We make hobby robots and sell them through specialist dealers to clubs, schools and adults who want to program movement. They ask for a small humanoid that walks, kicks, dances and strikes poses on a table or hard floor. It is a 16-servo humanoid robot, built on our bench and repaired by dealers or owners with a small screwdriver. It is a middle-priced product: buyers accept some cost for a frame that survives practice, but not for fine finish inside.

It is used indoors and dry. It will fall over, and users will block its limbs by hand. Dealers stock common servo spares, so outputs must take 25-tooth horns (5.9 mm spline), and plugs must have three pins at 2.54 mm pitch. Users must be able to stop all joints with one switch and change the battery after removing only one cover.

| Need | Target or limit |
|---|---|
| Yearly volume | 1,000 |
| Driven joints | 16 |
| Height, standing | 420 mm at most |
| Width, arms down | 250 mm at most |
| Depth, standing | 180 mm at most |
| Mass, ready to walk | 2.0 kg at most |
| Nominal supply | 7.4 V |
| Time standing under power | 2.5 h |
| Sustained torque at every joint | 0.55 N m |
| Joint speed without load | 300 deg/s at least |
| Load carried on each hand | 50 g |
| Leg raised sideways from straight down | 90 deg at least |
| Knee folded back from a straight leg | 120 deg at least |
| Joint blocked at full power for one second | no lasting bend in the frame |
| Fall from standing onto a hard floor | still walks |

# The design

Sixteen joints fix the body plan: three in each arm and five in each leg. The arm gets shoulder pitch, shoulder roll and elbow. The leg gets hip roll, hip pitch, knee, ankle pitch and ankle roll. I give up turning at the hip and waist, a moving head and gripping fingers.

**What one leg has to hold**

I budget 1.65 kg, of which sixteen servos at 60 g are already 0.96 kg. A leg below its hip roll servo is about 0.39 kg, which leaves 0.87 kg for torso and arms. With the hips 61 mm apart, standing on one leg loads the hip roll joint with 9.81 × (0.87 × 0.0305 + 0.39 × 0.061) = 0.49 N m. With 50 g on each hand it is 0.52. That sits just inside 0.55, so the hips can hardly go wider.

A servo with 1.67 N m at stall and 375 deg/s at 7.4 V suits this, taking a third of stall as the sustained load. It drives each joint directly. A belt stage would add torque, but a reduction of 1.25 would already bring the speed down to the 300 deg/s limit, and there would be sixteen of them to build.

**Servos as bones**

One option is moulded limb shells with servos inside. That means a mould for nearly every limb piece, for 1,000 robots a year. The other is to let the 40 × 20 × 39.5 mm servo cases be the structure and join them with folded sheet. I take the second: a shape needs no tool of its own, and a bent bracket can be replaced alone.

A servo with one shaft would carry the leg on one side. The robot's 16 N, acting 25.5 mm from the disc, puts 0.41 N m of tilt on the output bearing. I therefore choose servos with a rear pin as well. A fork grips the drive disc and a free-turning idler disc, 51 mm apart over their faces. The idler floats 0.4 mm each way, so a fork whose bends are slightly off still goes on.

The shoulder pitch joint is the exception, because its inner end is buried in the torso. Its disc is aluminium with tapped M2 holes, and it carries the arm alone.

**Hip, knee and ankle**

Hip roll and pitch axes could meet in one point, but then the roll servo must sit wholly behind the pitch servo and hold the leg from one end. I stack the axes 43.5 mm apart instead, with one cross-shaped bracket folded two ways. The same piece serves the ankle.

All the stall torque enters a fork by its drive cheek, since the idler turns freely. In the cross it twists an arm 22 mm wide: 3 × 1,670 / (22 × 1.5²) = 101 MPa in shear. Aluminium 5052-H32 yields in shear near 110, so 1.5 mm only just holds at 7.4 V; 1 mm would see 228. A full pack's 8.4 V gives about 1.9 N m and 115 MPa, which is too much.

The knee is harder. A fork can swing only about 100 to 112 degrees from its servo's own line before brackets meet. With the knee servo in line with the thigh, that misses 120. I set the knee axis 55 mm below and 22 mm behind the hip pitch axis and turn its servo 65 degrees. A straight leg then sits 43 degrees to one side of the servo's line, and the fold becomes 100 + 43 = 143 degrees. A 270-degree servo uses the full 212 degrees the brackets leave.

Upper arm and shin are the same link, 59.5 mm between axes: a holder on a servo's tail, bolted web to web with a long fork.

There are no balance sensors, so stored moves must keep the weight over the standing foot. That asks for a large sole, 78 × 148 mm. It is offset 13 mm outward, which leaves 9 mm between the feet. Rubber pads at toe and heel give grip.

**A torso made of its servos**

Two flat plates clamp the hip servos front and back. Side brackets hold the shoulder servos and join the plates, and a deck closes the top and carries the head. The battery, 88 × 17 × 35 mm, lies across the front plate under the chest cover. The controller sits behind the back plate.

All fourteen sheet shapes are aluminium 5052-H32, laser cut and anodised, and all but the two torso plates are bent. Every bend has an inside radius of one thickness. Torso plates, deck, thigh brackets and chest cover are 1 mm; servo holders and back cover 1.2; forks, side brackets, hands and soles 1.5. Stamping dies for fourteen shapes would be poor value at this volume.

The head has a curved shape that sheet cannot give, so helmet and base are moulded in ABS and the visor in tinted polycarbonate. That limits mould cost to three pieces.

**Power and leads**

Sixteen servos at 2 A stall draw 32 A, or 36 on a full pack. The pack has a 40 A cut-off, and the path has a 40 A fuse and a connector rated at 35 A, 60 at peak. The toggle switch works a transistor in that path, which cuts every drive. Its lever ends 4 mm under the back cover's face, behind a finger window, so a fall on the back does not land on it.

Each leg's five leads run in a 6.5 mm wrap up the outer side, tied at ankle, shin and hip. Each arm's leads make a loop behind the shoulder. Lead plugs can go on reversed; plus stays in the middle, and 1 kilohm in the pulse line limits the current to under 9 mA.

**Building and repairing it**

Servos are centred and fitted with discs first. Shoulder servos go into their brackets, then these and the hip servos go between the plates. Controller and supply lead follow while the top is open, then head, arms and legs. Leads are plugged in and tied before the back cover closes. It carries no wires, so it lifts off freely. The battery comes last: three screws free the chest cover, one strap and one plug free the pack.

**Check against the brief**

The model that follows still lacks the stronger forks and holders and the servo cut-outs asked for below. They and the other points still open hold up its release.

- Joints: 16, met. Volume of 1,000: the sheet needs no dies, but the bench time per robot is not worked out. Middle price: not costed. Both must be settled before release.
- Height: 14.5 + 43.5 + 59.5 + 59.2 + 43.5 + 91 + 1 + 51.8 = 364 mm, met.
- Width: about 190 mm over the hands and 220 over the arm's lead loops, met. Depth: 148 mm over the soles, met.
- Mass: 1.65 kg budgeted; even 5% over is 1.73, or 1.79 with the thicker sheet, met.
- Supply, spline and plug: 7.4 V from two cells, 25 teeth on 5.9 mm, three pins at 2.54 mm pitch, met.
- Standing time: 2.0 Ah / 0.8 A = 2.5 h with no reserve, and the current is an estimate. To be tested; if it is higher, the robot needs a larger pack and a chest with room for it.
- Sustained torque: the servo has no stated continuous rating, so 0.55 N m is to be tested for heat. In a wide step the free leg's weight moves out to about 140 mm and the hip needs about 0.72 N m even with the arms placed to relieve it, perhaps 0.8 in motion. Such moves must last under a second.
- Speed: 375 deg/s, met.
- Hand load: 50 g at 139 mm is 0.07 N m at the shoulder, and the forearm adds about 0.06. Met, for things hung or pushed; the hands do not grip.
- Leg sideways: 105 degrees of travel, met once the arm is raised out of the way. Held up while standing, it asks about 9.81 × (0.87 × 0.0305 + 0.39 × 0.19) = 0.99 N m of the other hip, so it is no lasting pose. Beyond 90 the lead wrap is pressed against the torso, so moves should not stay there.
- Knee: 143 degrees of travel, met. Near the end of it the thigh must come forward, or the foot meets the torso.
- Blocked joint: missed as drawn, by the sums for a full pack; the remedy is to be tested. The webs of the long and shoulder forks narrow to 14.5 mm at their relief slots, where the simple strip formula gives 175 MPa in shear at a full pack's stall, above yield. Across a long fork's nut holes, 19.4 mm of web and lips is left and sees 131. The servo holder's web, 15 mm wide at its own relief slots and 1.2 thick, sees 132 even if its two cheeks share the torque. The necks at the slots are only 1.2 mm long, which should help, but I can't count on it. So all forks and holders must be 2 mm sheet with plain webs, no lips or slots. Where the two 3.65 mm holes for self-clinching nuts cross a long fork, 14.7 mm is then left and sees 3 × 1,900 / (14.7 × 2²) = 97 MPa. That adds about 55 g and brings the hip to 0.54 N m, or 0.56 if the robot is 5% over its budget, so the heat test must cover that. The clearances are to be worked out: at 24 degrees of ankle roll the thicker cross would touch the foot servo, the knee's screw heads would reach the lead wrap, and the arm's tie would lose the lips it lies on. The screws into the long forks' nuts must then be 5 mm long, as 4 mm would catch only 4 - (2 + 2 - 0.6) = 0.6 mm of thread.
- Falls: to be tested, above all the shoulder discs, which have no second support.
- Walking, kicking and dancing: not shown yet. For each stored move the place of the weight over the standing sole must be worked out, then tried on a table and a hard floor.
- One switch and one cover: the toggle cuts all sixteen drives, and the pack comes out under the chest cover alone, met.
- Repair with a screwdriver: servos come out with one, once their cable ties are cut. With loose nuts and plain hexagonal posts, a new holder, long fork or controller would also need a 4 mm spanner. So the long forks have self-clinching nuts, with screws that have a locking patch, and each post behind the controller has a slot for a flat blade in its end. Met.

Without brakes the robot sags when switched off, and it cannot sense a fall. The brief asks for neither brakes nor fall sensing, so I accept both limits at this price. But a joint jammed in a fall could stay stalled until the servo burns a hand. Stall takes 1.6 A on a nearly empty pack and sustained torque 0.7, so each servo's resettable fuse holds 0.75 A and trips by 1.5. A motor that is 60 degrees warmer draws about a fifth less, some 1.3 A, and there the fuse is not sure to trip. Under a warm back cover it may also carry less than 0.7. So the fuse won't do: in its place each channel needs a timed electronic cut-out, set between 0.7 and 1.3 A, which isn't in the model yet. Its setting and delay need a test, on a hot motor too.

design.py (build123d, millimetres) builds the pieces and their assembly, and ends with product, the parts list, where each made piece names the folder of its shop programs. Its other words: bodies: what moves as one, the first standing still; joins: how the copies of a body hold; joints: a tree, each at 0 in the pose drawn; cables: drawn only; order: each copy with the way it comes from, and how far; show: about six seconds of the product at work; yearly: how many are made in a year; spec: the ratings, loads, sizes and flows of such a product; drives: what moves each axis; tools: tool points with their payload; balances: it walks, flies, swims or balances. Part 1 of 3:

FILE: design.py
"""A 16-servo hobby humanoid: servos with two shafts, joined by folded aluminium brackets."""

import functools
import math
from collections import defaultdict

from build123d import *


# Sheet, aluminium 5052; every bend has an inside radius of one thickness
SHEET = 1.0
HOLDER_SHEET = 1.2
BACK_SHEET = 1.2  # the back cover takes the falls
FORK_SHEET = SIDE_SHEET = SOLE_SHEET = 1.5  # they bear a stalled servo or a knock
HAND_SHEET = 1.5
BEND = 2 * SHEET  # from an outside face to where its bend begins
FORK_BEND = 2 * FORK_SHEET
SIDE_BEND = 2 * SIDE_SHEET
SOLE_BEND = 2 * SOLE_SHEET
LIP = 4.8  # height of a stiffening lip
RELIEF = 1.2
SCREW_HOLE, BOARD_HOLE = 2.4, 2.2
PILOT = 1.6  # for 2 mm tapping screws
M2 = 2.0
CLINCH_HOLE = 3.65  # for an M2 self-clinching nut

# Servo: z along the shaft, from midway between its discs; x toward its tail
SERVO_NOSE, SERVO_TAIL, SERVO_WIDTH = 10, 30, 20
DRIVE_FACE, REAR_FACE = 19, -20.5
CASE_MID = (DRIVE_FACE + REAR_FACE) / 2
CASE_HALF = (DRIVE_FACE - REAR_FACE) / 2
CASE_PLAY = 0.2  # of a U bracket over a case: it seats on the drive face, and the rear screws close the rest
U_MID, U_HALF = CASE_MID - CASE_PLAY / 2, CASE_HALF + CASE_PLAY / 2
CASE_SEAMS = (9, -15)
DISC_FACE = 25.5
DISC_D, DISC_HOLES, DISC_BORE = 20, 7, 8  # diameter, radius of the hole circle, centre hole of a cheek
DISC_THICK = 4
SPLINE_D, SPLINE_TEETH, SPLINE_END = 5.9, 25, 23  # 25T standard servo spline
DRIVE_SCREW_Z, THIN_HEAD = SPLINE_END + 1, 1.4  # the centre screws stay under the discs' faces, so that a fork slides over them
IDLER_PIN_D, IDLER_PIN_END, IDLER_BOSS = 6, -23.7, 0.3
IDLER_FLOAT = 0.4  # each way along its pin: it gives a fork room to go on, and takes up the scatter of its two bends
MOUNT_X, MOUNT_PITCH = 20.5, 7
DRIVE_MOUNTS = [(MOUNT_X, MOUNT_PITCH), (MOUNT_X, -MOUNT_PITCH), (MOUNT_X + MOUNT_PITCH, 0)]
TAIL_MOUNTS = [(MOUNT_X + MOUNT_PITCH, way * MOUNT_PITCH) for way in (1, -1)]
REAR_MOUNTS = TAIL_MOUNTS + [(MOUNT_X - MOUNT_PITCH, way * MOUNT_PITCH) for way in (1, -1)]
DISC_MOUNTS = [(DISC_HOLES, 0), (0, DISC_HOLES), (-DISC_HOLES, 0), (0, -DISC_HOLES)]
SHOULDER_DISC_TURN = 45  # its screws clear the lips of the shoulder fork
WEB_BOLTS = [(a * 3.8, b * 15.5) for a in (1, -1) for b in (1, -1)]  # near the cheeks, so that a stalled servo twists little of the web
WEB_BORE = 6
LEAD_Z, GROMMET = -13, 3  # the lead leaves the nose

# Forks and links
FORK_WIDTH, FORK_REACH = 22, 22
FORK_OUT = DISC_FACE + FORK_SHEET
HOLDER_WIDTH, HOLDER_REACH = 21, 37.5
LINK = FORK_REACH + HOLDER_REACH  # upper arm and shin, axis to axis
CROSS = 43.5  # roll axis to pitch axis
CROSS_FILLET = 12
TIE_HOLES, TIE_HOLE_D = (6.5, 14), 2.6
SEAT = SERVO_WIDTH / 2 + 0.5  # inside of a plate that lies along a servo's side
KNEE_DOWN, KNEE_BACK, KNEE_SET = 55, 22, 65  # the knee servo, from the hip pitch servo
THIGH_TOP, THIGH_END, THIGH_HEEL = 17.8, 55.5, 46

# Hand: lengths from the elbow axis
THUMB_ROOT, PALM_ROOT, THUMB_WEB, THUMB_FORK, THUMB_TIP, KNUCKLE = 17.5, 24, 50, 43, 57, 64.6
THUMB_R, THUMB_EDGE = 4, -9.7
PALM_SEAT = 10.8
FINGER_BENDS, FINGER_LENGTHS = (41, 43), (15, 8.5)
FINGER_SLOT, FINGER_PITCH, FINGER_ROOT, FINGER_BAR = 5.5, 10.8, 1.8, 2.8
PALM_WINDOW = [(30, 8), (41.5, 8), (49.5, 0), (41.5, -8), (30, -8)]
PALM_HOLE_X, PALM_HOLE_D = 58, 8

# Sole of the left foot: from the ankle roll axis
SOLE_Z = -13.5
SOLE_X, SOLE_Y = 13, 3.5  # its middle
SOLE_HALF_W, SOLE_HALF_L = 39, 74
SOLE_TOE, SOLE_CORNER = 19.5, 64
RIM_HIGH, RIM_LOW, RIM_TOP_END, RIM_NOTCH = 10.5, 6, 53.5, (21.5, 16)
SOLE_HOLES, SOLE_HOLE_D = (30, 63), 3
WINDOW_X, WINDOW_LIP = (-15.5, 36.5), 35  # the window
TAB_X, TAB_TOP = (11, 30.2), 2.8
PAD_THICK, PAD_START = 1, 26.5

# Torso: from midway between the hip roll axes
HIP_X = 30.5
SHOULDER_Z = 73.5
TORSO_HALF_W, TORSO_TOP, SIDE_BOTTOM = 55.5, 91, 42
TORSO_MID = -CASE_MID
FRONT_Y, BACK_Y = -DRIVE_FACE - SHEET, -REAR_FACE + SHEET  # outsides of the two plates
WAIST, HIP_HORN, PELVIS_Z = (47.5, 35.5), (42, 9), -6.3
HIP_CUTOUT_R, HIP_SLOT, HIP_SLOT_TOP = 12.5, 6, 24.5
PELVIS_HOLES = [(9.5, -0.5), (-9.5, -0.5)]
SIDE_FLANGE, SIDE_FLANGE_TOP = 10, 85
SIDE_SCREW_X, SIDE_SCREW_Z = 49.5, (52, 72)
SHOULDER_OPENING = [(-12, 8), (-8, 12), (4, 12), (15, 0)]
EPAULET_X, EPAULET_TOP, EPAULET_SCREW_Y = 42, 97, 13.5
GAP = 0.3  # between the edges of covers

# Covers
CHEST_POST = 21
CHEST_Y = FRONT_Y - CHEST_POST - SHEET
CHEST_HALF_W, CHEST_TIP, CHEST_HEM = 45, 14.7, (32, 36)
COLLAR_X, COLLAR_Z = 22.5, 83
CHEST_SCREWS = [(34.5, 82.3), (-34.5, 82.3), (0, 22.2)]
HEARTBEAT = [(28.5, 61), (9.3, 61), (5.2, 68.2), (-4.6, 52.4), (-9.3, 61), (-32, 61)]  # seen from inside
HEARTBEAT_W = 1.2
SIDE_SLOT_Z = (50.5, 76.5)
CHEST_SLOT = (5.7, 5)  # from the wall's edge, and its width
BOARD_SPACER, BOARD_THICK, BACK_POST = 5, 1.6, 29
COVER_Y = BACK_Y + BOARD_SPACER + BOARD_THICK + BACK_POST + BACK_SHEET
COVER_HALF_W, COVER_BOTTOM = 41, 34
COVER_SLOT_Y, COVER_SLOT_W = 35, 6
COVER_GATE = 14  # opens the slot to the edge, so that the cover lifts off the arm's wrap
VENT, VENT_PITCH, VENT_Z = (10, 3), 6, 80
SWITCH_WINDOW = (30, 18)  # for a finger; the lever ends under the cover's face, out of the floor's reach

# Head: from the top of its neck
NECK_HIGH = 1
WALL, INSIDE_R = 1.5, 0.6
HEAD_FACE = [(7.2, -24.7), (19.3, -13)]  # corners of the face, in plan
HEAD_SIDE = [(17.8, 18), (13.2, 52)]
HEAD_BLEND = 1.5
HEAD_LEAN = 1.5  # degrees by which the walls lean in
ROOF_HALF_W = 22
HEAD_ROOF = [(-30, 8, 44.6, 35), (-13, 8, 47.6, 38), (4, 8.5, 50, 41.6), (21, 8.5, 51.6, 44.4), (38, 7.5, 49.6, 41.2), (55, 6, 41.4, 34.4)]  # y, half the crest, its height, height at the eaves
HEAD_HEM = [(-40, 6), (17.5, 5.5), (37.5, 8.3), (51.5, 32)]  # lower edge: y, z
VISOR_WINDOW = [(-32, 19), (-11.5, 19), (-2.3, 28.3), (-11.2, 36.7), (-18.2, 36.7), (-21.3, 31), (-32, 31)]
BROW_Y, BROW_HALF_W, BROW_Z = -27, 5.5, 31
EAR_Y, EAR_Z, EAR_D, EAR_X = 15.5, 28.3, 15, 19.2
HEAD_LINES = [[(17, 38), (52, 31)], [(7, 24), (4.5, 14), (-3, 4)], [(-16, 18), (-18.5, 16), (-19, 13), (-16.5, 4)]]
BASE_Z, BASE_RIM = 2, 9
NAPE = [(17, BASE_Z), (36, 6), (49.4, 28.5)]
NAPE_LIP = 1  # the nape ends in an upright land, which takes the gate
HEM_LAND, HEM_LAND_Z = (22, 4), 30.6  # the helmet's back wall ends in a flat, not in a feather edge
HEAD_PLAY = 0.25
NECK_D, NECK_SCREW_X = 20, 7.5
NECK_SPIGOT, NECK_BORE = 9.8, 7.8  # the bore passes the eyes' plug
HEAD_POSTS = [(8.5, 17), (-8.5, 17)]
VISOR_Z, VISOR_SIDE_END, VISOR_ROOF_END = (15, 38.5), 2, 22
VISOR_END_LEAN = 5  # degrees by which the ends of its side walls lean, where the mould's halves shut
VISOR_INSIDE_R, VISOR_OUTSIDE_R = WALL / 2, 1.4  # between walls and roof, above the helmet's window
EYE_X, EYE_Z, EYE_BOARD_Y = 6.3, 26, -10.5
EYE_BOARD = (22, 33, 1.0)

# Controller, battery and speaker
BOARD, BOARD_Z = (96, 52), 61.5
BOARD_HOLES = [(a * 35, b * 22) for a in (1, -1) for b in (1, -1)]
BOARD_NOTCH = (22, 9)
BOARD_EARS, WRAP_TIE_X, WRAP_TIE_Y = (107, 14), 50.8, 3.7  # each arm's wrap is tied to an ear
WRAP_TIE_HOLES = [(a * WRAP_TIE_X, b * WRAP_TIE_Y) for a in (1, -1) for b in (1, -1)]
LEAD_WINDOW_Z, LEAD_WINDOW, FRONT_WINDOW_X = 82, (22, 12), -14  # their grommets pass an XT60
BATTERY, BATTERY_Z = (88, 17, 35), 54.5
PLATE_WINDOW, PLATE_WINDOW_AT = (30, 28), (25, 58)
STRAP_W, STRAP_THICK, FOAM = 12, 1, 2
SPEAKER_D, SPEAKER_THICK, SPEAKER_Z = 28, 5, 17
SWITCH_AT, SWITCH_BODY, SWITCH_PITCH = (-20.5, 1.3), (12.7, 6.9, 8.9), 4.7  # miniature toggle switch
SWITCH_BUSH, SWITCH_LEVER, SWITCH_THROW, SWITCH_HOLE = 7.1, 10.4, 12, 1.85
PIN_PITCH, PIN, PIN_LONG, HEADER_BASE = 2.54, 0.64, 6, 2.5  # 0.1 inch pin header
HEADER_X, HEADER_ROWS, PLUG_LONG = 39, 12, 14
XT60, XT60_PITCH, XT60_FLOOR, XT60_PROUD = (15.6, 8.2, 16), 7.2, 8, 8  # its socket, and how far the plug stands out of it
BATTERY_SOCKET_X, BATTERY_SOCKET_Z, SOCKET_TIE_X = -1, 80.5, 11  # on the chest side, just above the pack
SOCKET_DIP = 10  # degrees by which it points down about its tie, so that the pack's plug and leads pull out under the chest post
JST_PH, JST_XH = (5.9, 4.5, 6), (7.4, 5.8, 7)  # 2 and 2.5 mm pitch: neither plug mates with the other's socket
EYE_SOCKET, SPEAKER_SOCKET, SMALL_PLUG_PROUD = (-16, 19.8), (16.2, 19.8), 2
MP3_AT, MP3_SIZE, MP3_ROWS = (21, 3), 20.6, 18  # two rows of eight pins
RADIO_AT, RADIO_SIZE = (-29.5, 6), (16, 20)
POWER_PADS, POWER_HOLE = [(way * XT60_PITCH / 2, 4.8) for way in (-1, 1)], 2.4  # plus and minus
EYE_PADS = [(-1.8, -7), (1.8, -7)]

# Wires, spiral wrap and cable ties
WIRE_D, POWER_D, LEG_WRAP_D, ARM_WRAP_D, FOOT_WRAP_D = 1.1, 3.4, 6.5, 5.5, 3.5
TIE_W, TIE_THICK, TIE_HEAD = 2, 0.8, (3.6, 3.6, 3.2)
TIE_Z, KNEE_TIE_Z, ARM_TIE_Y = TIE_HOLES[1] - CROSS, -26.5, 17.5
LEG_TIE_Y, LEAD_TIE_Y, LEAD_BUNDLE_D = 50, 42, 4.4  # on the back posts

SHOULDER_PITCH = {1: -3.5, -1: 29}
SHOULDER_ROLL = {1: 141, -1: 32}
ELBOW = {1: 4, -1: -81}
HIP_ROLL = {1: 26.5, -1: 0.5}
HIP_PITCH = {1: 19, -1: 52}
KNEE = {1: -42, -1: 23.5}
TORSO_TILT = 2  # backward

UP = (Align.CENTER, Align.CENTER, Align.MIN)
DOWN = (Align.CENTER, Align.CENTER, Align.MAX)


def setback(angle, thickness=SHEET):
    """From the sharp outside corner to where the bend begins."""
    return 2 * thickness * math.tan(math.radians(angle / 2))


def fold(sheet, at, way, width, angle=90, thickness=SHEET):
    """Adds a bend at the edge of a sheet, toward its +z. Gives the plane of the flange: x along the bend, y away from it."""
    edge = Plane(sheet.from_local_coords((*at, 0)), x_dir=sheet.x_dir * way[1] - sheet.y_dir * way[0], z_dir=sheet.z_dir)
    axis = Axis(edge.from_local_coords((0, 0, 2 * thickness if angle > 0 else -thickness)), edge.x_dir * math.copysign(1, angle))
    corners = [(-width / 2, 0, 0), (width / 2, 0, 0), (width / 2, 0, thickness), (-width / 2, 0, thickness)]
    revolve(Face(Wire.make_polygon([edge.from_local_coords(c) for c in corners])), axis, abs(angle))
    origin = Vertex(edge.origin).rotate(axis, abs(angle)).center()
    return Plane(origin, x_dir=edge.x_dir, z_dir=edge.z_dir.rotate(Axis((0, 0, 0), axis.direction), abs(angle)))


def outline(points, mode=Mode.ADD):
    """A polygon in the open sketch, whichever way round its corners are listed."""
    area = sum(a[0] * b[1] - b[0] * a[1] for a, b in zip(points, points[1:] + points[:1]))
    return Polygon(*(points if area > 0 else points[::-1]), align=None, mode=mode)


def both_sides(points):
    """Corners on one side of the y axis, followed by their mirror images."""
    return points + [(-x, y) for x, y in reversed(points) if x]


def holes(points, d=SCREW_HOLE):
    with Locations(*points):
        Circle(d / 2, mode=Mode.SUBTRACT)


def disc_seat(y):
    """Centre hole and four screw holes for a servo disc."""
    holes([(0, y)], DISC_BORE)
    holes([(u, y + v) for u, v in DISC_MOUNTS])


def cheek(length, width=FORK_WIDTH):
    """A round-ended cheek with a disc seat."""
    with Locations((0, length / 2)):
        Rectangle(width, length)
    with Locations((0, length)):
        Circle(width / 2)
    disc_seat(length)


def lipped_web(plane, half_length, width, thickness, bolts, bore, bolts_y=0, bolt_d=SCREW_HOLE):
    """The web of a U bracket with a lip along each edge, and four bolt holes round a bore."""
    edge, lip_end = width / 2 - 2 * thickness, half_length - 2 * RELIEF
    with BuildSketch(plane) as web:
        Rectangle(2 * edge, 2 * half_length)
        with GridLocations(0, 2 * half_length - RELIEF, 1, 2):
            Rectangle(width, RELIEF)
        with GridLocations(width, 2 * lip_end + RELIEF, 2, 2):
            SlotOverall(5 * thickness, RELIEF, mode=Mode.SUBTRACT)
        holes([(0, bolts_y)], bore)
        holes([(u, v + bolts_y) for u, v in bolts], bolt_d)
    extrude(web.sketch, thickness)
    for side in (1, -1):
        with BuildSketch(fold(plane, (side * edge, 0), (side, 0), 2 * lip_end, thickness=thickness)) as lip:
            Rectangle(2 * lip_end, LIP - 2 * thickness, align=(Align.CENTER, Align.MIN))
        extrude(lip.sketch, thickness)


FORK_WEB = Plane((-FORK_REACH, 0, 0), x_dir=(0, 1, 0), z_dir=(1, 0, 0))
FORK_FLAT = FORK_OUT - FORK_BEND
HOLDER_WEB = Plane((HOLDER_REACH, 0, U_MID), x_dir=(0, -1, 0), z_dir=(-1, 0, 0))
CROSS_WEB = Plane.XY.offset(-FORK_SHEET / 2)


def lipped_fork(bolts, bore, bolt_d=SCREW_HOLE):
    lipped_web(FORK_WEB, FORK_FLAT, FORK_WIDTH, FORK_SHEET, bolts, bore, bolt_d=bolt_d)
    for side in (1, -1):
        with BuildSketch(fold(FORK_WEB, (0, side * FORK_FLAT), (0, side), FORK_WIDTH, thickness=FORK_SHEET)) as sketch:
            cheek(FORK_REACH - FORK_BEND)
        extrude(sketch.sketch, FORK_SHEET)


def make_shoulder_fork():
    mounts = PolarLocations(DISC_HOLES, len(DISC_MOUNTS), SHOULDER_DISC_TURN)
    with BuildPart() as fork:
        lipped_fork([(place.position.X, place.position.Y) for place in mounts], DISC_BORE)
    return fork.part


def make_long_fork():
    """Elbow and knee. Its web takes self-clinching nuts, so that a screwdriver alone frees the holder."""
    with BuildPart() as fork:
        lipped_fork(WEB_BOLTS, WEB_BORE, CLINCH_HOLE)
    return fork.part


def make_servo_holder():
    """Sits on a servo's tail, back to back with a long fork."""
    web, flat, to_axis = HOLDER_WEB, U_HALF - HOLDER_SHEET, HOLDER_REACH - 2 * HOLDER_SHEET
    with BuildPart() as holder:
        lipped_web(web, flat, HOLDER_WIDTH, HOLDER_SHEET, WEB_BOLTS, WEB_BORE, -U_MID)
        with BuildSketch(fold(web, (0, flat), (0, 1), HOLDER_WIDTH, thickness=HOLDER_SHEET)):
            cheek(to_axis - MOUNT_X, HOLDER_WIDTH)
        extrude(amount=HOLDER_SHEET)
        with BuildSketch(fold(web, (0, -flat), (0, -1), HOLDER_WIDTH, thickness=HOLDER_SHEET)):
            Rectangle(HOLDER_WIDTH, to_axis - 9, align=(Align.CENTER, Align.MIN))
            holes([(0, to_axis)], DISC_D + 3)
            holes([(0, to_axis - MOUNT_X)], DISC_BORE)
            holes([(y, to_axis - x) for x, y in REAR_MOUNTS])
        extrude(amount=HOLDER_SHEET)
    return holder.part


def make_crossed_fork():
    """Hip and ankle: one blank, two cheeks folded up and two down."""
    web, length = CROSS_WEB, CROSS / 2 - 1.5 * FORK_SHEET
    with BuildPart() as cross:
        with BuildSketch(web) as blank:
            Rectangle(FORK_WIDTH, 2 * FORK_FLAT)
            Rectangle(2 * FORK_FLAT, FORK_WIDTH)
            fillet([v for v in blank.vertices() if max(abs(v.X), abs(v.Y)) < FORK_WIDTH / 2 + 1], CROSS_FILLET)
        extrude(amount=FORK_SHEET)
        for u, v, angle in ((0, 1, 90), (0, -1, 90), (1, 0, -90), (-1, 0, -90)):
            with BuildSketch(fold(web, (u * FORK_FLAT, v * FORK_FLAT), (u, v), FORK_WIDTH, angle, FORK_SHEET)):
                cheek(length)
                holes([(side * TIE_HOLES[0], length - TIE_HOLES[1]) for side in (1, -1)], TIE_HOLE_D)
            extrude(amount=FORK_SHEET)
    return cross.part


def on_knee(points):
    """Points of the knee servo, seen from the hip pitch servo with +y forward."""
    c, s = math.cos(math.radians(KNEE_SET)), math.sin(math.radians(KNEE_SET))
    return [(KNEE_DOWN - x * c + y * s, -KNEE_BACK + x * s + y * c) for x, y in points]


KNEE_DRIVE_MOUNTS, KNEE_REAR_MOUNTS = on_knee(DRIVE_MOUNTS[1:]), on_knee(TAIL_MOUNTS)
SIDE_PLATE, PALM = (Plane((0, y, 0), x_dir=(1, 0, 0), z_dir=(0, -1, 0)) for y in (SEAT + SHEET, PALM_SEAT + HAND_SHEET))
SIDE_FLAT, PALM_FLAT = U_HALF - SHEET, U_HALF - HAND_SHEET


def across_servo(points, side, root=SEAT - SHEET):
    """Points of a servo's face, on a flange folded from a plate along its side."""
    return [(side * x, root - y) for x, y in points]


def make_thigh_bracket():
    """Joins hip pitch and knee servo. Both flanges have both hole patterns, so it serves left and right."""
    length, middle = THIGH_END - THIGH_TOP, (THIGH_TOP + THIGH_END) / 2
    root, edge = SEAT - SHEET, -SERVO_WIDTH / 2 - 0.5
    with BuildPart() as thigh:
        with BuildSketch(SIDE_PLATE), Locations((middle, 0)):
            Rectangle(length, 2 * SIDE_FLAT)
        extrude(amount=SHEET)
        for side in (1, -1):
            flange = fold(SIDE_PLATE, (middle, side * SIDE_FLAT), (0, side), length)
            with BuildSketch(flange.shift_origin(flange.origin - Vector(middle, 0, 0))):
                outline(across_servo([(THIGH_TOP, root), (THIGH_END, root), (THIGH_HEEL, edge), (THIGH_TOP, edge)], side))
                holes(across_servo(DRIVE_MOUNTS + TAIL_MOUNTS + KNEE_DRIVE_MOUNTS + KNEE_REAR_MOUNTS, side))
            extrude(amount=SHEET)
    return thigh.part


def make_hand():
    """A palm with a thumb plate folded from each edge and four joined fingers; it serves left and right."""
    root, middle, crotch = PALM_SEAT - HAND_SHEET, (PALM_ROOT + THUMB_WEB) / 2, THUMB_EDGE + 2 * THUMB_R
    edges = [-PALM_FLAT, *(k * FINGER_PITCH + way * FINGER_SLOT / 2 for k in (-1, 0, 1) for way in (-1, 1)), PALM_FLAT]
    with BuildPart() as hand:
        with BuildSketch(PALM):
            with Locations((PALM_ROOT, 0)):
                Rectangle(KNUCKLE - PALM_ROOT, 2 * PALM_FLAT, align=(Align.MIN, Align.CENTER))
            outline(PALM_WINDOW, Mode.SUBTRACT)
            holes([(PALM_HOLE_X, 0)], PALM_HOLE_D)
        extrude(amount=HAND_SHEET)
        for side in (1, -1):
            flange = fold(PALM, (middle, side * PALM_FLAT), (0, side), THUMB_WEB - PALM_ROOT, thickness=HAND_SHEET)
            with BuildSketch(flange.shift_origin(flange.origin - Vector(middle, 0, 0))) as thumb:
                corners = [(THUMB_ROOT, root), (THUMB_WEB, root), (THUMB_WEB, root - 2), (THUMB_FORK, crotch), (THUMB_TIP, crotch), (THUMB_TIP, THUMB_EDGE), (THUMB_ROOT, THUMB_EDGE)]
                outline(across_servo(corners, side, root))
                with Locations(*across_servo([(THUMB_TIP, THUMB_EDGE + THUMB_R)], side, root)):
                    Circle(THUMB_R)
                fillet([v for v in thumb.vertices() if abs(v.X) < THUMB_ROOT + 0.1 and v.Y > root], 2.5)
                holes(across_servo(DRIVE_MOUNTS + TAIL_MOUNTS, side, root))
            extrude(amount=HAND_SHEET)
        knuckle = fold(PALM, (KNUCKLE, 0), (1, 0), 2 * PALM_FLAT, FINGER_BENDS[0], HAND_SHEET)
        with BuildSketch(knuckle):
            Rectangle(2 * PALM_FLAT, FINGER_LENGTHS[0], align=(Align.CENTER, Align.MIN))
            with Locations((0, FINGER_ROOT)), GridLocations(FINGER_PITCH, 0, 3, 1):
                Rectangle(FINGER_SLOT, FINGER_LENGTHS[0], align=(Align.CENTER, Align.MIN), mode=Mode.SUBTRACT)
        extrude(amount=HAND_SHEET)
        for a, b in zip(edges[::2], edges[1::2]):
            tip = fold(knuckle, ((a + b) / 2, FINGER_LENGTHS[0]), (0, 1), b - a, FINGER_BENDS[1], HAND_SHEET)
            with BuildSketch(tip):
                Rectangle(b - a, FINGER_LENGTHS[1], align=(Align.CENTER, Align.MIN))
            extrude(amount=HAND_SHEET)
        with BuildSketch(tip), Locations((-(a + b) / 2, FINGER_LENGTHS[1])):
            Rectangle(2 * PALM_FLAT, FINGER_BAR, align=(Align.CENTER, Align.MAX))
        extrude(amount=HAND_SHEET)
    return hand.part


SOLE_FRONT_MOUNTS = [(MOUNT_X + MOUNT_PITCH, 0), (MOUNT_X, -MOUNT_PITCH)]
SOLE_REAR_MOUNTS = [(MOUNT_X + way * MOUNT_PITCH, -MOUNT_PITCH) for way in (1, -1)]
SOLE_FLAT = SOLE_HALF_W - SOLE_BEND


def make_left_sole():
    """Rims along both sides; the tabs that hold the servo, and two lips, are folded out of a window under it."""
    sheet = Plane((SOLE_X, SOLE_Y, SOLE_Z))
    x0, x1 = (x - SOLE_X for x in WINDOW_X)
    y0, y1 = -DRIVE_FACE - SOLE_BEND - SOLE_Y, CASE_PLAY - REAR_FACE + SOLE_BEND - SOLE_Y
    tab_x, tab_w = sum(TAB_X) / 2, TAB_X[1] - TAB_X[0]
    with BuildPart() as sole:
        with BuildSketch(sheet):
            outline(both_sides([(SOLE_TOE, -SOLE_HALF_L), (SOLE_FLAT, -SOLE_CORNER), (SOLE_FLAT, SOLE_CORNER), (SOLE_TOE, SOLE_HALF_L)]))
            outline([(x0, y0), (x1, y0), (x1, y1), (x0, y1)], Mode.SUBTRACT)
            with Locations(*[(x, (y0 + y1 + way * (WINDOW_LIP + SOLE_SHEET)) / 2) for x in (x0, x1) for way in (1, -1)]):
                SlotOverall(SOLE_BEND, SOLE_SHEET, mode=Mode.SUBTRACT)
            with Locations(*[(tab_x - SOLE_X + way * (tab_w + SOLE_SHEET) / 2, y) for way in (1, -1) for y in (y0, y1)]):
                SlotOverall(SOLE_BEND, SOLE_SHEET, rotation=90, mode=Mode.SUBTRACT)
            with GridLocations(2 * SOLE_HOLES[0], 2 * SOLE_HOLES[1], 2, 2):
                Circle(SOLE_HOLE_D / 2, mode=Mode.SUBTRACT)
        extrude(amount=SOLE_SHEET)
        for side in (1, -1):
            with BuildSketch(fold(sheet, (side * SOLE_FLAT, 0), (side, 0), 2 * SOLE_CORNER, thickness=SOLE_SHEET)):
                outline(both_sides([(SOLE_CORNER, 0), (RIM_TOP_END, RIM_HIGH - SOLE_BEND), (RIM_NOTCH[0], RIM_HIGH - SOLE_BEND), (RIM_NOTCH[1], RIM_LOW - SOLE_BEND)]))
            extrude(amount=SOLE_SHEET)
        for x, way in ((x0, 1), (x1, -1)):
            with BuildSketch(fold(sheet, (x, (y0 + y1) / 2), (way, 0), WINDOW_LIP, thickness=SOLE_SHEET)):
                Rectangle(WINDOW_LIP, SOLE_BEND, align=(Align.CENTER, Align.MIN))
            extrude(amount=SOLE_SHEET)
        for y, way, mounts in ((y0, 1, SOLE_FRONT_MOUNTS), (y1, -1, SOLE_REAR_MOUNTS)):
            with BuildSketch(fold(sheet, (tab_x - SOLE_X, y), (0, way), tab_w, thickness=SOLE_SHEET)):
                Rectangle(tab_w, TAB_TOP - SOLE_Z - SOLE_BEND, align=(Align.CENTER, Align.MIN))
                holes([(way * (x - tab_x), z - SOLE_Z - SOLE_BEND) for x, z in mounts])
            extrude(amount=SOLE_SHEET)
    return sole.part


def make_right_sole():
    with BuildPart() as sole:
        add(make_left_sole())
        mirror(about=Plane.YZ, mode=Mode.REPLACE)
    return sole.part


def make_sole_pad():
    with BuildPart() as pad:
        with BuildSketch():
            outline(both_sides([(SOLE_FLAT + SOLE_SHEET, PAD_START), (SOLE_FLAT + SOLE_SHEET, SOLE_CORNER - 1), (SOLE_TOE, SOLE_HALF_L)]))
        extrude(amount=-PAD_THICK)
    return pad.part


def make_battery_pad():
    with BuildPart() as pad:
        with BuildSketch():
            Rectangle(BATTERY[0], BATTERY[2])
        extrude(amount=FOAM)
    return pad.part


def torso_plate(mounts, lead_x=0):
    """What front and back plate share, in x and z: outline, hip cut-outs, windows and screw holes."""
    outline(both_sides([(TORSO_HALF_W, TORSO_TOP), (TORSO_HALF_W, SIDE_BOTTOM), WAIST, HIP_HORN, (HIP_X, HIP_HORN[1]), (HIP_X, PELVIS_Z)]))
    for side in (1, -1):
        holes([(side * HIP_X, 0)], 2 * HIP_CUTOUT_R)
        with Locations((side * HIP_X, 0)):
            Rectangle(HIP_SLOT, HIP_SLOT_TOP, align=(Align.CENTER, Align.MIN), mode=Mode.SUBTRACT)
        holes([(side * HIP_X + y, x) for x, y in mounts])
        holes([(side * SIDE_SCREW_X, z) for z in SIDE_SCREW_Z])
    holes(PELVIS_HOLES)
    with Locations((lead_x, LEAD_WINDOW_Z)):
        SlotOverall(*LEAD_WINDOW, mode=Mode.SUBTRACT)
    with Locations(*[(side * PLATE_WINDOW_AT[0], PLATE_WINDOW_AT[1]) for side in (1, -1)]):
        RectangleRounded(*PLATE_WINDOW, 4, mode=Mode.SUBTRACT)


def make_front_plate():
    with BuildPart() as plate:
        with BuildSketch():
            torso_plate(DRIVE_MOUNTS + REAR_MOUNTS[2:], FRONT_WINDOW_X)
            holes(CHEST_SCREWS)
            with Locations((SOCKET_TIE_X, BATTERY_SOCKET_Z)), PolarLocations((XT60[1] + TIE_THICK) / 2, 2, 90 - SOCKET_DIP):
                Circle(TIE_HOLE_D / 2, mode=Mode.SUBTRACT)
            with Locations(*[(0, BATTERY_Z + way * (BATTERY[2] + STRAP_THICK) / 2) for way in (1, -1)]):
                SlotOverall(STRAP_W + 3, 2, mode=Mode.SUBTRACT)
        extrude(amount=SHEET)
    return plate.part


def make_back_plate():
    with BuildPart() as plate:
        with BuildSketch():
            torso_plate(REAR_MOUNTS)
            holes([(x, BOARD_Z + z) for x, z in BOARD_HOLES])
            with Locations((0, SPEAKER_Z)):
                Circle(1.5, mode=Mode.SUBTRACT)
                for radius, count in ((4.8, 6), (9.4, 12)):
                    with PolarLocations(radius, count):
                        Circle(1.5, mode=Mode.SUBTRACT)
        extrude(amount=SHEET)
    return plate.part


SIDE_WEB = Plane((0, 0, DRIVE_FACE + SIDE_SHEET), x_dir=(0, -1, 0), z_dir=(0, 0, -1))
DECK_SHEET = Plane.XY.offset(-SHEET)


def make_side_bracket():
    """Holds a shoulder servo by its drive face, and joins both torso plates and the deck. y is up from the shoulder axis."""
    sheet, flat, full = SIDE_WEB, CASE_HALF - SIDE_BEND, CASE_HALF - GAP
    top, step, bottom = (z - SHOULDER_Z for z in (EPAULET_TOP - SHEET - SIDE_BEND, SIDE_FLANGE_TOP, SIDE_BOTTOM))
    screw = TORSO_HALF_W - SIDE_BEND - SIDE_SCREW_X
    with BuildPart() as bracket:
        with BuildSketch(sheet):
            outline(both_sides([(flat, bottom), (flat, step + SIDE_SHEET), (full, step + SIDE_SHEET), (full, top)]))
            with Locations((CASE_HALF, step + SIDE_SHEET / 2), (-CASE_HALF, step + SIDE_SHEET / 2)):
                SlotOverall(2 * (SIDE_BEND + RELIEF), SIDE_SHEET, mode=Mode.SUBTRACT)
            outline(both_sides([(y, -x) for x, y in SHOULDER_OPENING]), Mode.SUBTRACT)
            holes([(y, -x) for x, y in DRIVE_MOUNTS])
        extrude(amount=SIDE_SHEET)
        for side in (1, -1):
            with BuildSketch(fold(sheet, (side * flat, (step + bottom) / 2), (side, 0), step - bottom, thickness=SIDE_SHEET)):
                Rectangle(step - bottom, SIDE_FLANGE - SIDE_BEND, align=(Align.CENTER, Align.MIN))
                holes([(-side * (z - SHOULDER_Z - (step + bottom) / 2), screw) for z in SIDE_SCREW_Z], CLINCH_HOLE)
            extrude(amount=SIDE_SHEET)
        with BuildSketch(fold(sheet, (0, top), (0, 1), 2 * full, thickness=SIDE_SHEET)):
            Rectangle(2 * full, SIDE_FLANGE - SIDE_BEND, align=(Align.CENTER, Align.MIN))
            holes([(side * EPAULET_SCREW_Y, screw) for side in (1, -1)], CLINCH_HOLE)
        extrude(amount=SIDE_SHEET)
    return bracket.part


def make_shoulder_deck():
    """Closes the torso's top, and steps up over each side bracket."""
    sheet, depth, flat = DECK_SHEET, 2 * (CASE_HALF - GAP), EPAULET_X - SHEET
    rise, root = EPAULET_TOP - TORSO_TOP - 3 * SHEET, EPAULET_X + BEND
    with BuildPart() as deck:
        with BuildSketch(sheet):
            Rectangle(2 * flat, depth)
            holes([(0, 0)], NECK_SPIGOT + 0.4)
            holes([(side * NECK_SCREW_X, 0) for side in (1, -1)])
        extrude(amount=SHEET)
        for side in (1, -1):
            riser = fold(sheet, (side * flat, 0), (side, 0), depth)
            with BuildSketch(riser):
                Rectangle(depth, rise, align=(Align.CENTER, Align.MIN))
            extrude(amount=SHEET)
            with BuildSketch(fold(riser, (0, rise), (0, 1), depth, -90)):
                Rectangle(depth, TORSO_HALF_W - root, align=(Align.CENTER, Align.MIN))
                holes([(way * EPAULET_SCREW_Y, SIDE_SCREW_X - root) for way in (1, -1)])
            extrude(amount=SHEET)
    return deck.part


def flap_root(thickness):
    return TORSO_TOP - 2 * thickness


def cover_sides(half_width, depth, hem, slot_at, slot_width, gate=0, thickness=SHEET):
    """From each edge of a cover's face: a wing at 45 degrees, then a side wall with a slot. They end under the flaps."""
    back, sweep = setback(45, thickness), TORSO_HALF_W - half_width
    wing, wall = sweep * math.sqrt(2) - 2 * back, depth - sweep - back
    root_top, top = flap_root(thickness) - RELIEF / 2, TORSO_TOP - thickness - 0.5
    root, joint = (hem[0] + root_top) / 2, (hem[1] + top) / 2
    for side in (1, -1):
        plane = fold(Plane.XY, (side * (half_width - back), root), (side, 0), root_top - hem[0], 45, thickness)
        with BuildSketch(plane) as sketch:
            outline([(side * (root - z), y) for z, y in ((hem[0], 0), (top, 0), (top, wing), (hem[1], wing))])
        extrude(sketch.sketch, thickness)
        plane = fold(plane, (side * (root - joint), wing), (0, 1), top - hem[1], 45, thickness)
        with BuildSketch(plane) as sketch:
            Rectangle(top - hem[1], wall, align=(Align.CENTER, Align.MIN))
            with Locations((side * (joint - sum(SIDE_SLOT_Z) / 2), slot_at - sweep - back)):
                RectangleRounded(SIDE_SLOT_Z[1] - SIDE_SLOT_Z[0], slot_width, 0.4 * slot_width, mode=Mode.SUBTRACT)
                if gate:
                    Rectangle(gate, wall, align=(Align.CENTER, Align.MIN), mode=Mode.SUBTRACT)
        extrude(sketch.sketch, thickness)


def cover_edge(half_width, hem, thickness=SHEET):
    """The side of a cover's face, up to the relief beside its flap."""
    flat, top = half_width - setback(45, thickness), flap_root(thickness)
    return [(flat, hem), (flat, top - RELIEF / 2), (flat - RELIEF, top - RELIEF / 2), (flat - RELIEF, top)]


def cover_flap(half_width, depth, thickness=SHEET):
    """The outer edge of a top flap, from its bend: it follows wing and side wall."""
    bend = 2 * thickness
    return [(half_width + bend, 0), (TORSO_HALF_W, TORSO_HALF_W - half_width - bend), (TORSO_HALF_W, depth - bend)]


def make_chest_cover():
    """x across, y up, z into the robot."""
    depth, edge = FRONT_Y - GAP - CHEST_Y, cover_edge(CHEST_HALF_W, CHEST_HEM[0])
    middle, width = (COLLAR_X + edge[-1][0]) / 2, edge[-1][0] - COLLAR_X
    with BuildPart() as cover:
        with BuildSketch():
            outline(both_sides([(0, CHEST_TIP), *edge, (COLLAR_X, flap_root(SHEET)), (0, COLLAR_Z)]))
            holes(CHEST_SCREWS)
            with BuildLine():
                Polyline(HEARTBEAT)
                offset(amount=HEARTBEAT_W / 2)
            make_face(mode=Mode.SUBTRACT)
        extrude(amount=SHEET)
        cover_sides(CHEST_HALF_W, depth, CHEST_HEM, depth - CHEST_SLOT[0], CHEST_SLOT[1])
        for side in (1, -1):
            with BuildSketch(fold(Plane.XY, (side * middle, flap_root(SHEET)), (0, 1), width)):
                outline([(side * (x - middle), y) for x, y in [*cover_flap(CHEST_HALF_W, depth), (COLLAR_X, depth - BEND), (COLLAR_X, 0)]])
            extrude(amount=SHEET)
    return cover.part


def make_back_cover():
    """x across, y up, z into the robot."""
    depth, edge = COVER_Y - BACK_Y - GAP, cover_edge(COVER_HALF_W, COVER_BOTTOM, BACK_SHEET)
    with BuildPart() as cover:
        with BuildSketch():
            outline(both_sides(edge))
            holes([(x, BOARD_Z + z) for x, z in BOARD_HOLES])
            with Locations((-SWITCH_AT[0], BOARD_Z + SWITCH_AT[1])):
                RectangleRounded(*SWITCH_WINDOW, 6, mode=Mode.SUBTRACT)
            with Locations((0, VENT_Z)), GridLocations(VENT_PITCH, 0, 9, 1):
                SlotOverall(*VENT, rotation=90, mode=Mode.SUBTRACT)
        extrude(amount=BACK_SHEET)
        cover_sides(COVER_HALF_W, depth, (COVER_BOTTOM, COVER_BOTTOM), COVER_Y - COVER_SLOT_Y, COVER_SLOT_W, COVER_GATE, BACK_SHEET)
        with BuildSketch(fold(Plane.XY, (0, flap_root(BACK_SHEET)), (0, 1), 2 * edge[-1][0], thickness=BACK_SHEET)):
            outline(both_sides(cover_flap(COVER_HALF_W, depth, BACK_SHEET)))
        extrude(amount=BACK_SHEET)
    return cover.part


def head_plan(inset, z):
    """The helmet in plan. Face and back come to a slight point, for draft from the middle."""
    (fx, fy), temple = HEAD_FACE
    bx, by = HEAD_SIDE[1]
    with BuildSketch(Plane.XY.offset(z)) as plan:
        with BuildLine():
            Polyline((0, fy - 0.15), (fx, fy), temple)
            ThreePointArc(temple, *HEAD_SIDE)
            Line((bx, by), (0, by + 0.25))
            mirror(about=Plane.YZ)
        make_face()
        if inset:
            offset(amount=-inset, kind=Kind.INTERSECTION)
        fillet([v for v in plan.vertices() if abs(v.X) > 1], HEAD_BLEND)
    return plan.sketch


def lean(z):
    return z * math.tan(math.radians(HEAD_LEAN))


def head_walls(inset, z0=0, z1=56, taper=1):
    """The helmet's walls from z0 to z1, so far inside its skin. With taper -1 they lean in downward from z1."""
    top = inset + lean(z1)
    return loft([head_plan(top - taper * lean(z1 - z0), z0), head_plan(top, z1)], ruled=True, mode=Mode.PRIVATE)


def head_roof(drop=0):
    """All that lies under the crest and its two slopes."""
    halves = [(y, [(0, top + 0.2 - drop), (crest, top - drop), (ROOF_HALF_W, eaves - drop), (ROOF_HALF_W, -5)]) for y, crest, top, eaves in HEAD_ROOF]
    return Solid.make_loft([Wire.make_polygon([(x, y, z) for x, z in both_sides(half)]) for y, half in halves])


def side_view(points):
    """A shape in y and z, right through the head."""
    return Solid.extrude(Face(Wire.make_polygon([(-60, y, z) for y, z in points])), (120, 0, 0))


def under_hem():
    return side_view([(-70, HEAD_HEM[0][1]), *HEAD_HEM[1:], (100, HEAD_HEM[-1][1]), (100, -40), (-70, -40)])


@functools.cache
def helmet_skin():
    """The helmet before it is hollowed: brow, ears, panel lines and the visor's window."""
    with BuildPart() as skin:
        add(head_walls(0))
        with BuildSketch(Plane.XY.offset(BROW_Z)) as brow:
            outline(both_sides([(0, BROW_Y - 0.15), (BROW_HALF_W, BROW_Y), (BROW_HALF_W + 3, BROW_Y + 5)]))
            fillet([v for v in brow.vertices() if abs(abs(v.X) - BROW_HALF_W) < 0.1], HEAD_BLEND)
        extrude(amount=20)
        add(head_roof(), mode=Mode.INTERSECT)
        with BuildSketch(Plane.YZ.offset(10), mode=Mode.PRIVATE) as lines:
            for line in HEAD_LINES:
                with BuildLine():
                    Polyline(line)
                    offset(amount=0.35)
                make_face()
        grooves = extrude(lines.sketch, 12, mode=Mode.PRIVATE) - head_walls(0.3)
        add([grooves, grooves.mirror(Plane.YZ)], mode=Mode.SUBTRACT)
        with BuildPart(Plane.YZ.offset(15), mode=Mode.PRIVATE) as ear:
            with Locations((EAR_Y, EAR_Z)):
                Cone(EAR_D / 2 + 0.2, EAR_D / 2, EAR_X - 15, align=UP)
            fillet(ear.edges().sort_by(Axis.X)[-1], 1.3)
            with Locations((EAR_Y - 1, EAR_Z, EAR_X - 15)):
                Box(EAR_D, 1, 1, align=(Align.MIN, Align.CENTER, Align.CENTER), mode=Mode.SUBTRACT)
        add([ear.part, ear.part.mirror(Plane.YZ)])
        with BuildSketch(Plane.YZ, mode=Mode.PRIVATE) as window:
            outline(VISOR_WINDOW)
        wide = offset(window.sketch, 0.4, kind=Kind.INTERSECTION, mode=Mode.PRIVATE)
        opening = loft([window.sketch, Pos(22, 0, 0) * wide], ruled=True, mode=Mode.PRIVATE)
        add([opening, opening.mirror(Plane.YZ)], mode=Mode.SUBTRACT)
    return skin.part


@functools.cache
def helmet_room():
    """The room inside the helmet, round the two bosses that its screws go into, and under the flat of its back wall."""
    with BuildPart() as room:
        add(head_walls(WALL))
        add(head_roof(WALL + 0.3), mode=Mode.INTERSECT)
        walls = [face for face in room.faces() if abs(face.normal_at().Z) < 0.1]
        fillet([edge for face in walls for edge in face.edges() if edge.bounding_box().min.Z > EYE_Z], INSIDE_R)
        with Locations(*[(x, y, VISOR_Z[1]) for x, y in HEAD_POSTS]):
            Cone(2.2, 2.5, 16, align=UP, mode=Mode.SUBTRACT)
            Cylinder(PILOT / 2, 10, align=UP)
        with Locations((0, HEAD_SIDE[1][1] - WALL, HEM_LAND_Z)):
            Box(*HEM_LAND, 2 * WALL, align=DOWN)
    return room.part


def make_helmet():
    with BuildPart() as helmet:
        add(helmet_skin())
        add(helmet_room(), mode=Mode.SUBTRACT)
        add(under_hem(), mode=Mode.SUBTRACT)
    return helmet.part


def under_visor():
    """All that lies under the visor's lower edge, behind the ends of its side walls, and under the tail of its roof."""
    low, ceiling = VISOR_Z[0], VISOR_Z[1] - WALL
    foot = VISOR_SIDE_END - (ceiling - low) * math.tan(math.radians(VISOR_END_LEAN))
    return side_view([(-60, low), (foot, low), (VISOR_SIDE_END, ceiling), (60, ceiling), (60, -10), (-60, -10)])


def visor_dome(inset, radius):
    """The visor's walls and roof as a solid, so far inside its skin, with a round edge between them."""
    low, high = VISOR_Z
    with BuildPart(mode=Mode.PRIVATE) as dome:
        add(head_walls(WALL + HEAD_PLAY + inset, low - 1, high - inset))
        fillet(dome.faces().sort_by(Axis.Z)[-1].edges(), radius)
    return dome.part


def make_visor():
    """A tinted mask; its roof is clamped between the posts of the base and the bosses of the helmet."""
    with BuildPart() as visor:
        add(visor_dome(0, VISOR_OUTSIDE_R))
        add([visor_dome(WALL, VISOR_INSIDE_R), under_visor()], mode=Mode.SUBTRACT)
        split(bisect_by=Plane.XZ.offset(-VISOR_ROOF_END))
        with Locations(*[(x, y, VISOR_Z[1]) for x, y in HEAD_POSTS]):
            Hole(SCREW_HOLE / 2, WALL)
    return visor.part


def over_nape(inset=0):
    """All that lies above the underside of the head's base."""
    with BuildSketch(mode=Mode.PRIVATE) as side:
        (y0, z0), (y1, z1) = NAPE[-2:]
        outline([(-50, BASE_Z), *NAPE[:-1], (2 * y1 - y0, 2 * z1 - z0), (-50, 2 * z1 - z0)])
        if inset:
            offset(amount=-inset, kind=Kind.INTERSECTION)
    return side_view([(v.X, v.Y) for v in (e @ 0 for e in side.sketch.wire().order_edges())])


@functools.cache
def base_body():
    """The base as a solid: a tray under the helmet, on a short neck with a spigot through the deck."""
    with BuildPart() as body:
        add(head_walls(WALL + HEAD_PLAY, 0, BASE_RIM, -1))
        add(over_nape(), mode=Mode.INTERSECT)
        with Locations((0, TORSO_MID, -NECK_HIGH)):
            Cone(NECK_D / 2, NECK_D / 2 + 0.2, NECK_HIGH + BASE_Z + 1, align=UP)
            Cone(NECK_SPIGOT / 2 - 0.05, NECK_SPIGOT / 2, 2 * SHEET, align=DOWN)
    return body.part


def base_post_bores():
    """The screwdriver's way up inside each post."""
    top = VISOR_Z[1] - 2 * WALL
    return [Pos(x, y, 0) * Solid.make_cone(2.9, 2.3, top) for x, y in HEAD_POSTS]


def base_room():
    with BuildPart(mode=Mode.PRIVATE) as room:
        add(head_walls(2 * WALL + HEAD_PLAY, 0, BASE_RIM, -1))
        add(over_nape(WALL), mode=Mode.INTERSECT)
        floors = [face for face in room.faces() if face.normal_at().Z < -0.3]
        fillet([edge for face in floors for edge in face.edges() if edge.bounding_box().size.X < NECK_D], INSIDE_R)
    return room.part


def make_head_base():
    """Tray, nape and neck, with two posts for the helmet and two slotted ones for the eye board."""
    floor, post_top = BASE_Z + WALL, VISOR_Z[1] - WALL
    with BuildPart() as base:
        add(base_body())
        add(base_room(), mode=Mode.SUBTRACT)
        add(head_walls(WALL + HEAD_PLAY, BASE_RIM, NAPE[-1][1] + NAPE_LIP) & (over_nape() - over_nape(WALL)))
        split(bisect_by=Plane.XZ.offset(-NAPE[-1][0]))
        with Locations((0, TORSO_MID, WALL - NECK_HIGH)):
            Cone(NECK_D / 2 - WALL, NECK_D / 2 - WALL + 0.1, 4, align=UP, mode=Mode.SUBTRACT)
        with Locations(*[(side * NECK_SCREW_X, TORSO_MID, -NECK_HIGH) for side in (1, -1)]):
            Cone(2.4, 2.2, 6, align=UP)
            Cylinder(PILOT / 2, 6, align=UP, mode=Mode.SUBTRACT)
        with Locations((0, TORSO_MID, -NECK_HIGH)):
            Cone(NECK_BORE / 2 - 0.05, NECK_BORE / 2, 4 * SHEET, mode=Mode.SUBTRACT)
        with Locations(*[(x, y, floor - 0.2) for x, y in HEAD_POSTS]):
            Cone(4.2, 3.6, post_top - floor + 0.2, align=UP)
            Cylinder(SCREW_HOLE / 2, post_top, align=UP, mode=Mode.SUBTRACT)
        add(base_post_bores(), mode=Mode.SUBTRACT)
        slot_y = EYE_BOARD_Y - EYE_BOARD[2] / 2
        with BuildSketch(Plane.XY.offset(floor)), Locations((0, slot_y)):
            with GridLocations(EYE_BOARD[0], 0, 2, 1):
                Rectangle(3.8, 4.4)
            Rectangle(EYE_BOARD[0] + 0.5, EYE_BOARD[2] + 0.3, mode=Mode.SUBTRACT)
        extrude(amount=8, taper=0.6)
    return base.part


def make_eye_board():
    with BuildPart() as board:
        with BuildSketch():
            RectangleRounded(*EYE_BOARD[:2], 1)
        extrude(amount=EYE_BOARD[2])
    return board.part

def make_controller_board():
    with BuildPart() as board:
        with BuildSketch() as blank:
            RectangleRounded(*BOARD, 2)
            RectangleRounded(*BOARD_EARS, 2)
            fillet([v for v in blank.vertices() if math.dist((abs(v.X), abs(v.Y)), (BOARD[0] / 2, BOARD_EARS[1] / 2)) < 0.1], 1)
            with Locations((0, BOARD[1] / 2)):
                RectangleRounded(BOARD_NOTCH[0], 2 * BOARD_NOTCH[1], 2, mode=Mode.SUBTRACT)
            holes(BOARD_HOLES + WRAP_TIE_HOLES, BOARD_HOLE)
            holes(POWER_PADS, POWER_HOLE)
            with Locations(SWITCH_AT), GridLocations(SWITCH_PITCH, 0, 3, 1):
                Circle(SWITCH_HOLE / 2, mode=Mode.SUBTRACT)
        extrude(amount=BOARD_THICK)
    return board.part


def spline_teeth(root=5.4):
    return [(r * math.cos(a), r * math.sin(a)) for k in range(2 * SPLINE_TEETH) for r, a in [((root if k % 2 else SPLINE_D) / 2, k * math.pi / SPLINE_TEETH)]]


def make_servo_case():
    """Gear cap, middle and rear cover, with the idler's pin and the lead's grommet."""
    length, middle = SERVO_NOSE + SERVO_TAIL, (SERVO_TAIL - SERVO_NOSE) / 2
    with BuildPart() as case:
        with BuildSketch(Plane.XY.offset(REAR_FACE)), Locations((middle, 0)):
            RectangleRounded(length, SERVO_WIDTH, 1.2)
        extrude(amount=DRIVE_FACE - REAR_FACE)
        chamfer(case.edges().filter_by(Plane.XY), 0.6)
        with BuildSketch(*[Plane.XY.offset(z) for z in CASE_SEAMS]), Locations((middle, 0)):
            Rectangle(length + 2, SERVO_WIDTH + 2)
            RectangleRounded(length - 0.4, SERVO_WIDTH - 0.4, 1, mode=Mode.SUBTRACT)
        extrude(amount=0.3, mode=Mode.SUBTRACT)
        with Locations((-SERVO_NOSE, 0, LEAD_Z)):
            Box(GROMMET, 3.5, 6, align=(Align.MAX, Align.CENTER, Align.CENTER))
        with Locations((0, 0, DRIVE_FACE)):
            Cylinder(6.5, 1, align=UP)
        with Locations((0, 0, DRIVE_FACE + 1)):
            Cylinder(3.03, 7, align=DOWN, mode=Mode.SUBTRACT)
        with Locations((0, 0, REAR_FACE)):
            Cylinder(5.5, IDLER_BOSS, align=DOWN)
            Cylinder(IDLER_PIN_D / 2, REAR_FACE - IDLER_PIN_END, align=DOWN)
        chamfer(case.edges().sort_by(Axis.Z)[0], 0.3)
        with Locations((0, 0, IDLER_PIN_END)):
            Cylinder(1.5, 6.5, align=UP, mode=Mode.SUBTRACT)
        with Locations(*[(x, y, DRIVE_FACE) for x, y in DRIVE_MOUNTS]):
            Cylinder(PILOT / 2, 6, align=DOWN, mode=Mode.SUBTRACT)
        with Locations(*[(x, y, REAR_FACE) for x, y in REAR_MOUNTS]):
            Cylinder(PILOT / 2, 6, align=UP, mode=Mode.SUBTRACT)
    return case.part


def make_servo_output():
    with BuildPart() as shaft:
        with Locations((0, 0, DRIVE_FACE + 1)):
            Cylinder(3, 6.9, align=DOWN)
        with BuildSketch(Plane.XY.offset(DRIVE_FACE + 1)):
            outline(spline_teeth())
        extrude(amount=SPLINE_END - DRIVE_FACE - 1)
        with Locations((0, 0, SPLINE_END)):
            Cylinder(1.5, 7, align=DOWN, mode=Mode.SUBTRACT)
    return shaft.part


def make_drive_disc(screw_z=DRIVE_SCREW_Z, mount_d=PILOT):
    with BuildPart() as disc:
        with Locations((0, 0, DISC_FACE)):
            Cylinder(DISC_D / 2, DISC_THICK, align=DOWN)
            chamfer(disc.edges().sort_by(Axis.Z)[-1], 0.4)
            Cylinder(4.5, DISC_FACE - DRIVE_FACE - 1.2, align=DOWN)
            Hole(1.6)
            if screw_z < DISC_FACE:
                Hole(3.1, DISC_FACE - screw_z)
            with Locations(*DISC_MOUNTS):
                Hole(mount_d / 2)
        with BuildSketch(Plane.XY.offset(SPLINE_END)):
            outline(spline_teeth())
        extrude(amount=DRIVE_FACE - SPLINE_END, mode=Mode.SUBTRACT)
    return disc.part


def make_shoulder_disc():
    """It bears the arm without an idler, so it is aluminium, with tapped holes and its full floor under the centre screw."""
    return make_drive_disc(DISC_FACE, M2)


def make_idler_disc():
    """Two notches in line with its holes let a gripper turn it to those of the fork."""
    thick = DISC_FACE + REAR_FACE - IDLER_BOSS - IDLER_FLOAT
    with BuildPart() as disc:
        with Locations((0, 0, -DISC_FACE)):
            Cylinder(DISC_D / 2, thick, align=UP)
            chamfer(disc.edges().sort_by(Axis.Z)[0], 0.4)
            Cylinder(IDLER_PIN_D / 2 + 0.05, thick, align=UP, mode=Mode.SUBTRACT)
            Cylinder(3.8, DISC_FACE + IDLER_PIN_END + IDLER_FLOAT, align=UP, mode=Mode.SUBTRACT)
            with Locations(*DISC_MOUNTS):
                Cylinder(PILOT / 2, thick, align=UP, mode=Mode.SUBTRACT)
            with GridLocations(0, DISC_D, 1, 2):
                Cylinder(0.7, thick, align=UP, mode=Mode.SUBTRACT)
    return disc.part


def make_screw(d, length, head_d, head_h, point=0.0, washer=0.0):
    """A pan head with a cross recess; with a point it cuts its own thread."""
    r, tip = d / 2, (0.1 * d if point else 0.38 * d)
    with BuildPart() as screw:
        with BuildSketch(Plane.XZ):
            with BuildLine():
                rim = [(washer / 2, 0), (washer / 2, 0.5), (head_d / 2, 0.5)] if washer else [(head_d / 2, 0)]
                Polyline((0.32 * head_d, head_h), (0, head_h), (0, -length), (tip, -length), (r, -length + (point or 0.12 * d)), (r, 0), *rim, (head_d / 2, 0.48 * head_h))
                TangentArc((head_d / 2, 0.48 * head_h), (0.32 * head_d, head_h), tangent=(0, 1))
            make_face()
        revolve(axis=Axis.Z)
        with BuildSketch(Plane.XY.offset(head_h)):
            Rectangle(0.55 * head_d, 0.13 * head_d)
            Rectangle(0.13 * head_d, 0.55 * head_d)
        extrude(amount=-0.55 * head_h, mode=Mode.SUBTRACT)
    return screw.part


CLINCH_BODY, CLINCH_SHANK = 1.4, 0.6


def make_clinch_nut():
    with BuildPart() as nut:
        Cylinder(2.8, CLINCH_BODY, align=UP)
        Cylinder(CLINCH_HOLE / 2 + 0.02, CLINCH_SHANK, align=DOWN)
        Hole(M2 / 2)
    return nut.part


# Where each tie holds its wrap, beside a cheek, a web or a post
LEG_WRAP_X = FORK_OUT + 1.6 + LEG_WRAP_D / 2  # it lies on the screw heads
KNEE_WRAP_X = FORK_OUT + LEG_WRAP_D / 2
ARM_WRAP_X = FORK_WIDTH / 2 + ARM_WRAP_D / 2
ANKLE_WRAP_X, ANKLE_WRAP_Y = FORK_WIDTH / 2 + TIE_THICK, 24.8  # behind the foot servo's rear face, which swings past it
POST_R = 2.3  # over the corners
POST_WRAP_X, POST_LEADS_X = POST_R + TIE_THICK + LEG_WRAP_D / 2, POST_R + LEAD_BUNDLE_D / 2


def tie_band(corners):
    with BuildSketch() as band:
        outline(corners)
        offset(amount=TIE_THICK)
        outline(corners, Mode.SUBTRACT)
    extrude(band.sketch, TIE_W / 2, both=True)


def make_tie(corners, wrap_x, wrap_d, hug=3, head_turn=60):
    """A cable tie drawn tight round a wrap and the corners that it is tied to. It hugs so many sixteenths of the wrap on each side."""
    ring = [(wrap_x + wrap_d / 2 * math.cos(k * math.pi / 8), wrap_d / 2 * math.sin(k * math.pi / 8)) for k in range(-hug, hug + 1)]
    with BuildPart() as tie:
        tie_band(corners + ring)
        with Locations(Pos(wrap_x, 0) * Rot(0, 0, head_turn) * Pos(wrap_d / 2, 0)):
            Box(*TIE_HEAD, align=(Align.MIN, Align.CENTER, Align.CENTER))
    return tie.part


def make_hip_tie():
    """Through the two holes of a crossed fork's cheek."""
    y = TIE_HOLES[0] - TIE_THICK / 2
    return make_tie([(FORK_OUT + 0.6, y), (DISC_FACE, y), (DISC_FACE, -y), (FORK_OUT + 0.6, -y)], LEG_WRAP_X, LEG_WRAP_D)


def make_knee_tie():
    """Round the cheek of the shin's servo holder."""
    y = HOLDER_WIDTH / 2
    return make_tie([(DRIVE_FACE + HOLDER_SHEET, y), (DRIVE_FACE, y), (DRIVE_FACE, -y), (DRIVE_FACE + HOLDER_SHEET, -y)], KNEE_WRAP_X, LEG_WRAP_D)


def make_arm_tie():
    """Round the lips of holder and long fork."""
    x, y = FORK_WIDTH / 2, LIP
    return make_tie([(x, y), (-x, y), (-x, -y), (x, -y)], ARM_WRAP_X, ARM_WRAP_D)


def make_wrap_tie():
    """Through the two holes of the controller's ear: it holds the arm's wrap clear of the edges of the cover's slot."""
    y = WRAP_TIE_Y - TIE_THICK / 2
    return make_tie([(0, y), (-BOARD_THICK, y), (-BOARD_THICK, -y), (0, -y)], ARM_WRAP_D / 2, ARM_WRAP_D, head_turn=0)


def make_socket_tie():
    """Round the battery's socket, and through two holes of the front plate."""
    half = XT60[1] / 2
    corners = [(-SHEET, half), (XT60[0] - half / 2, half), (XT60[0], half / 2), (XT60[0], -half / 2), (XT60[0] - half / 2, -half), (-SHEET, -half)]
    with BuildPart() as tie:
        tie_band(corners)
        with Locations((XT60[0], 0)):
            Box(*TIE_HEAD, align=(Align.MIN, Align.CENTER, Align.CENTER))
    return tie.part
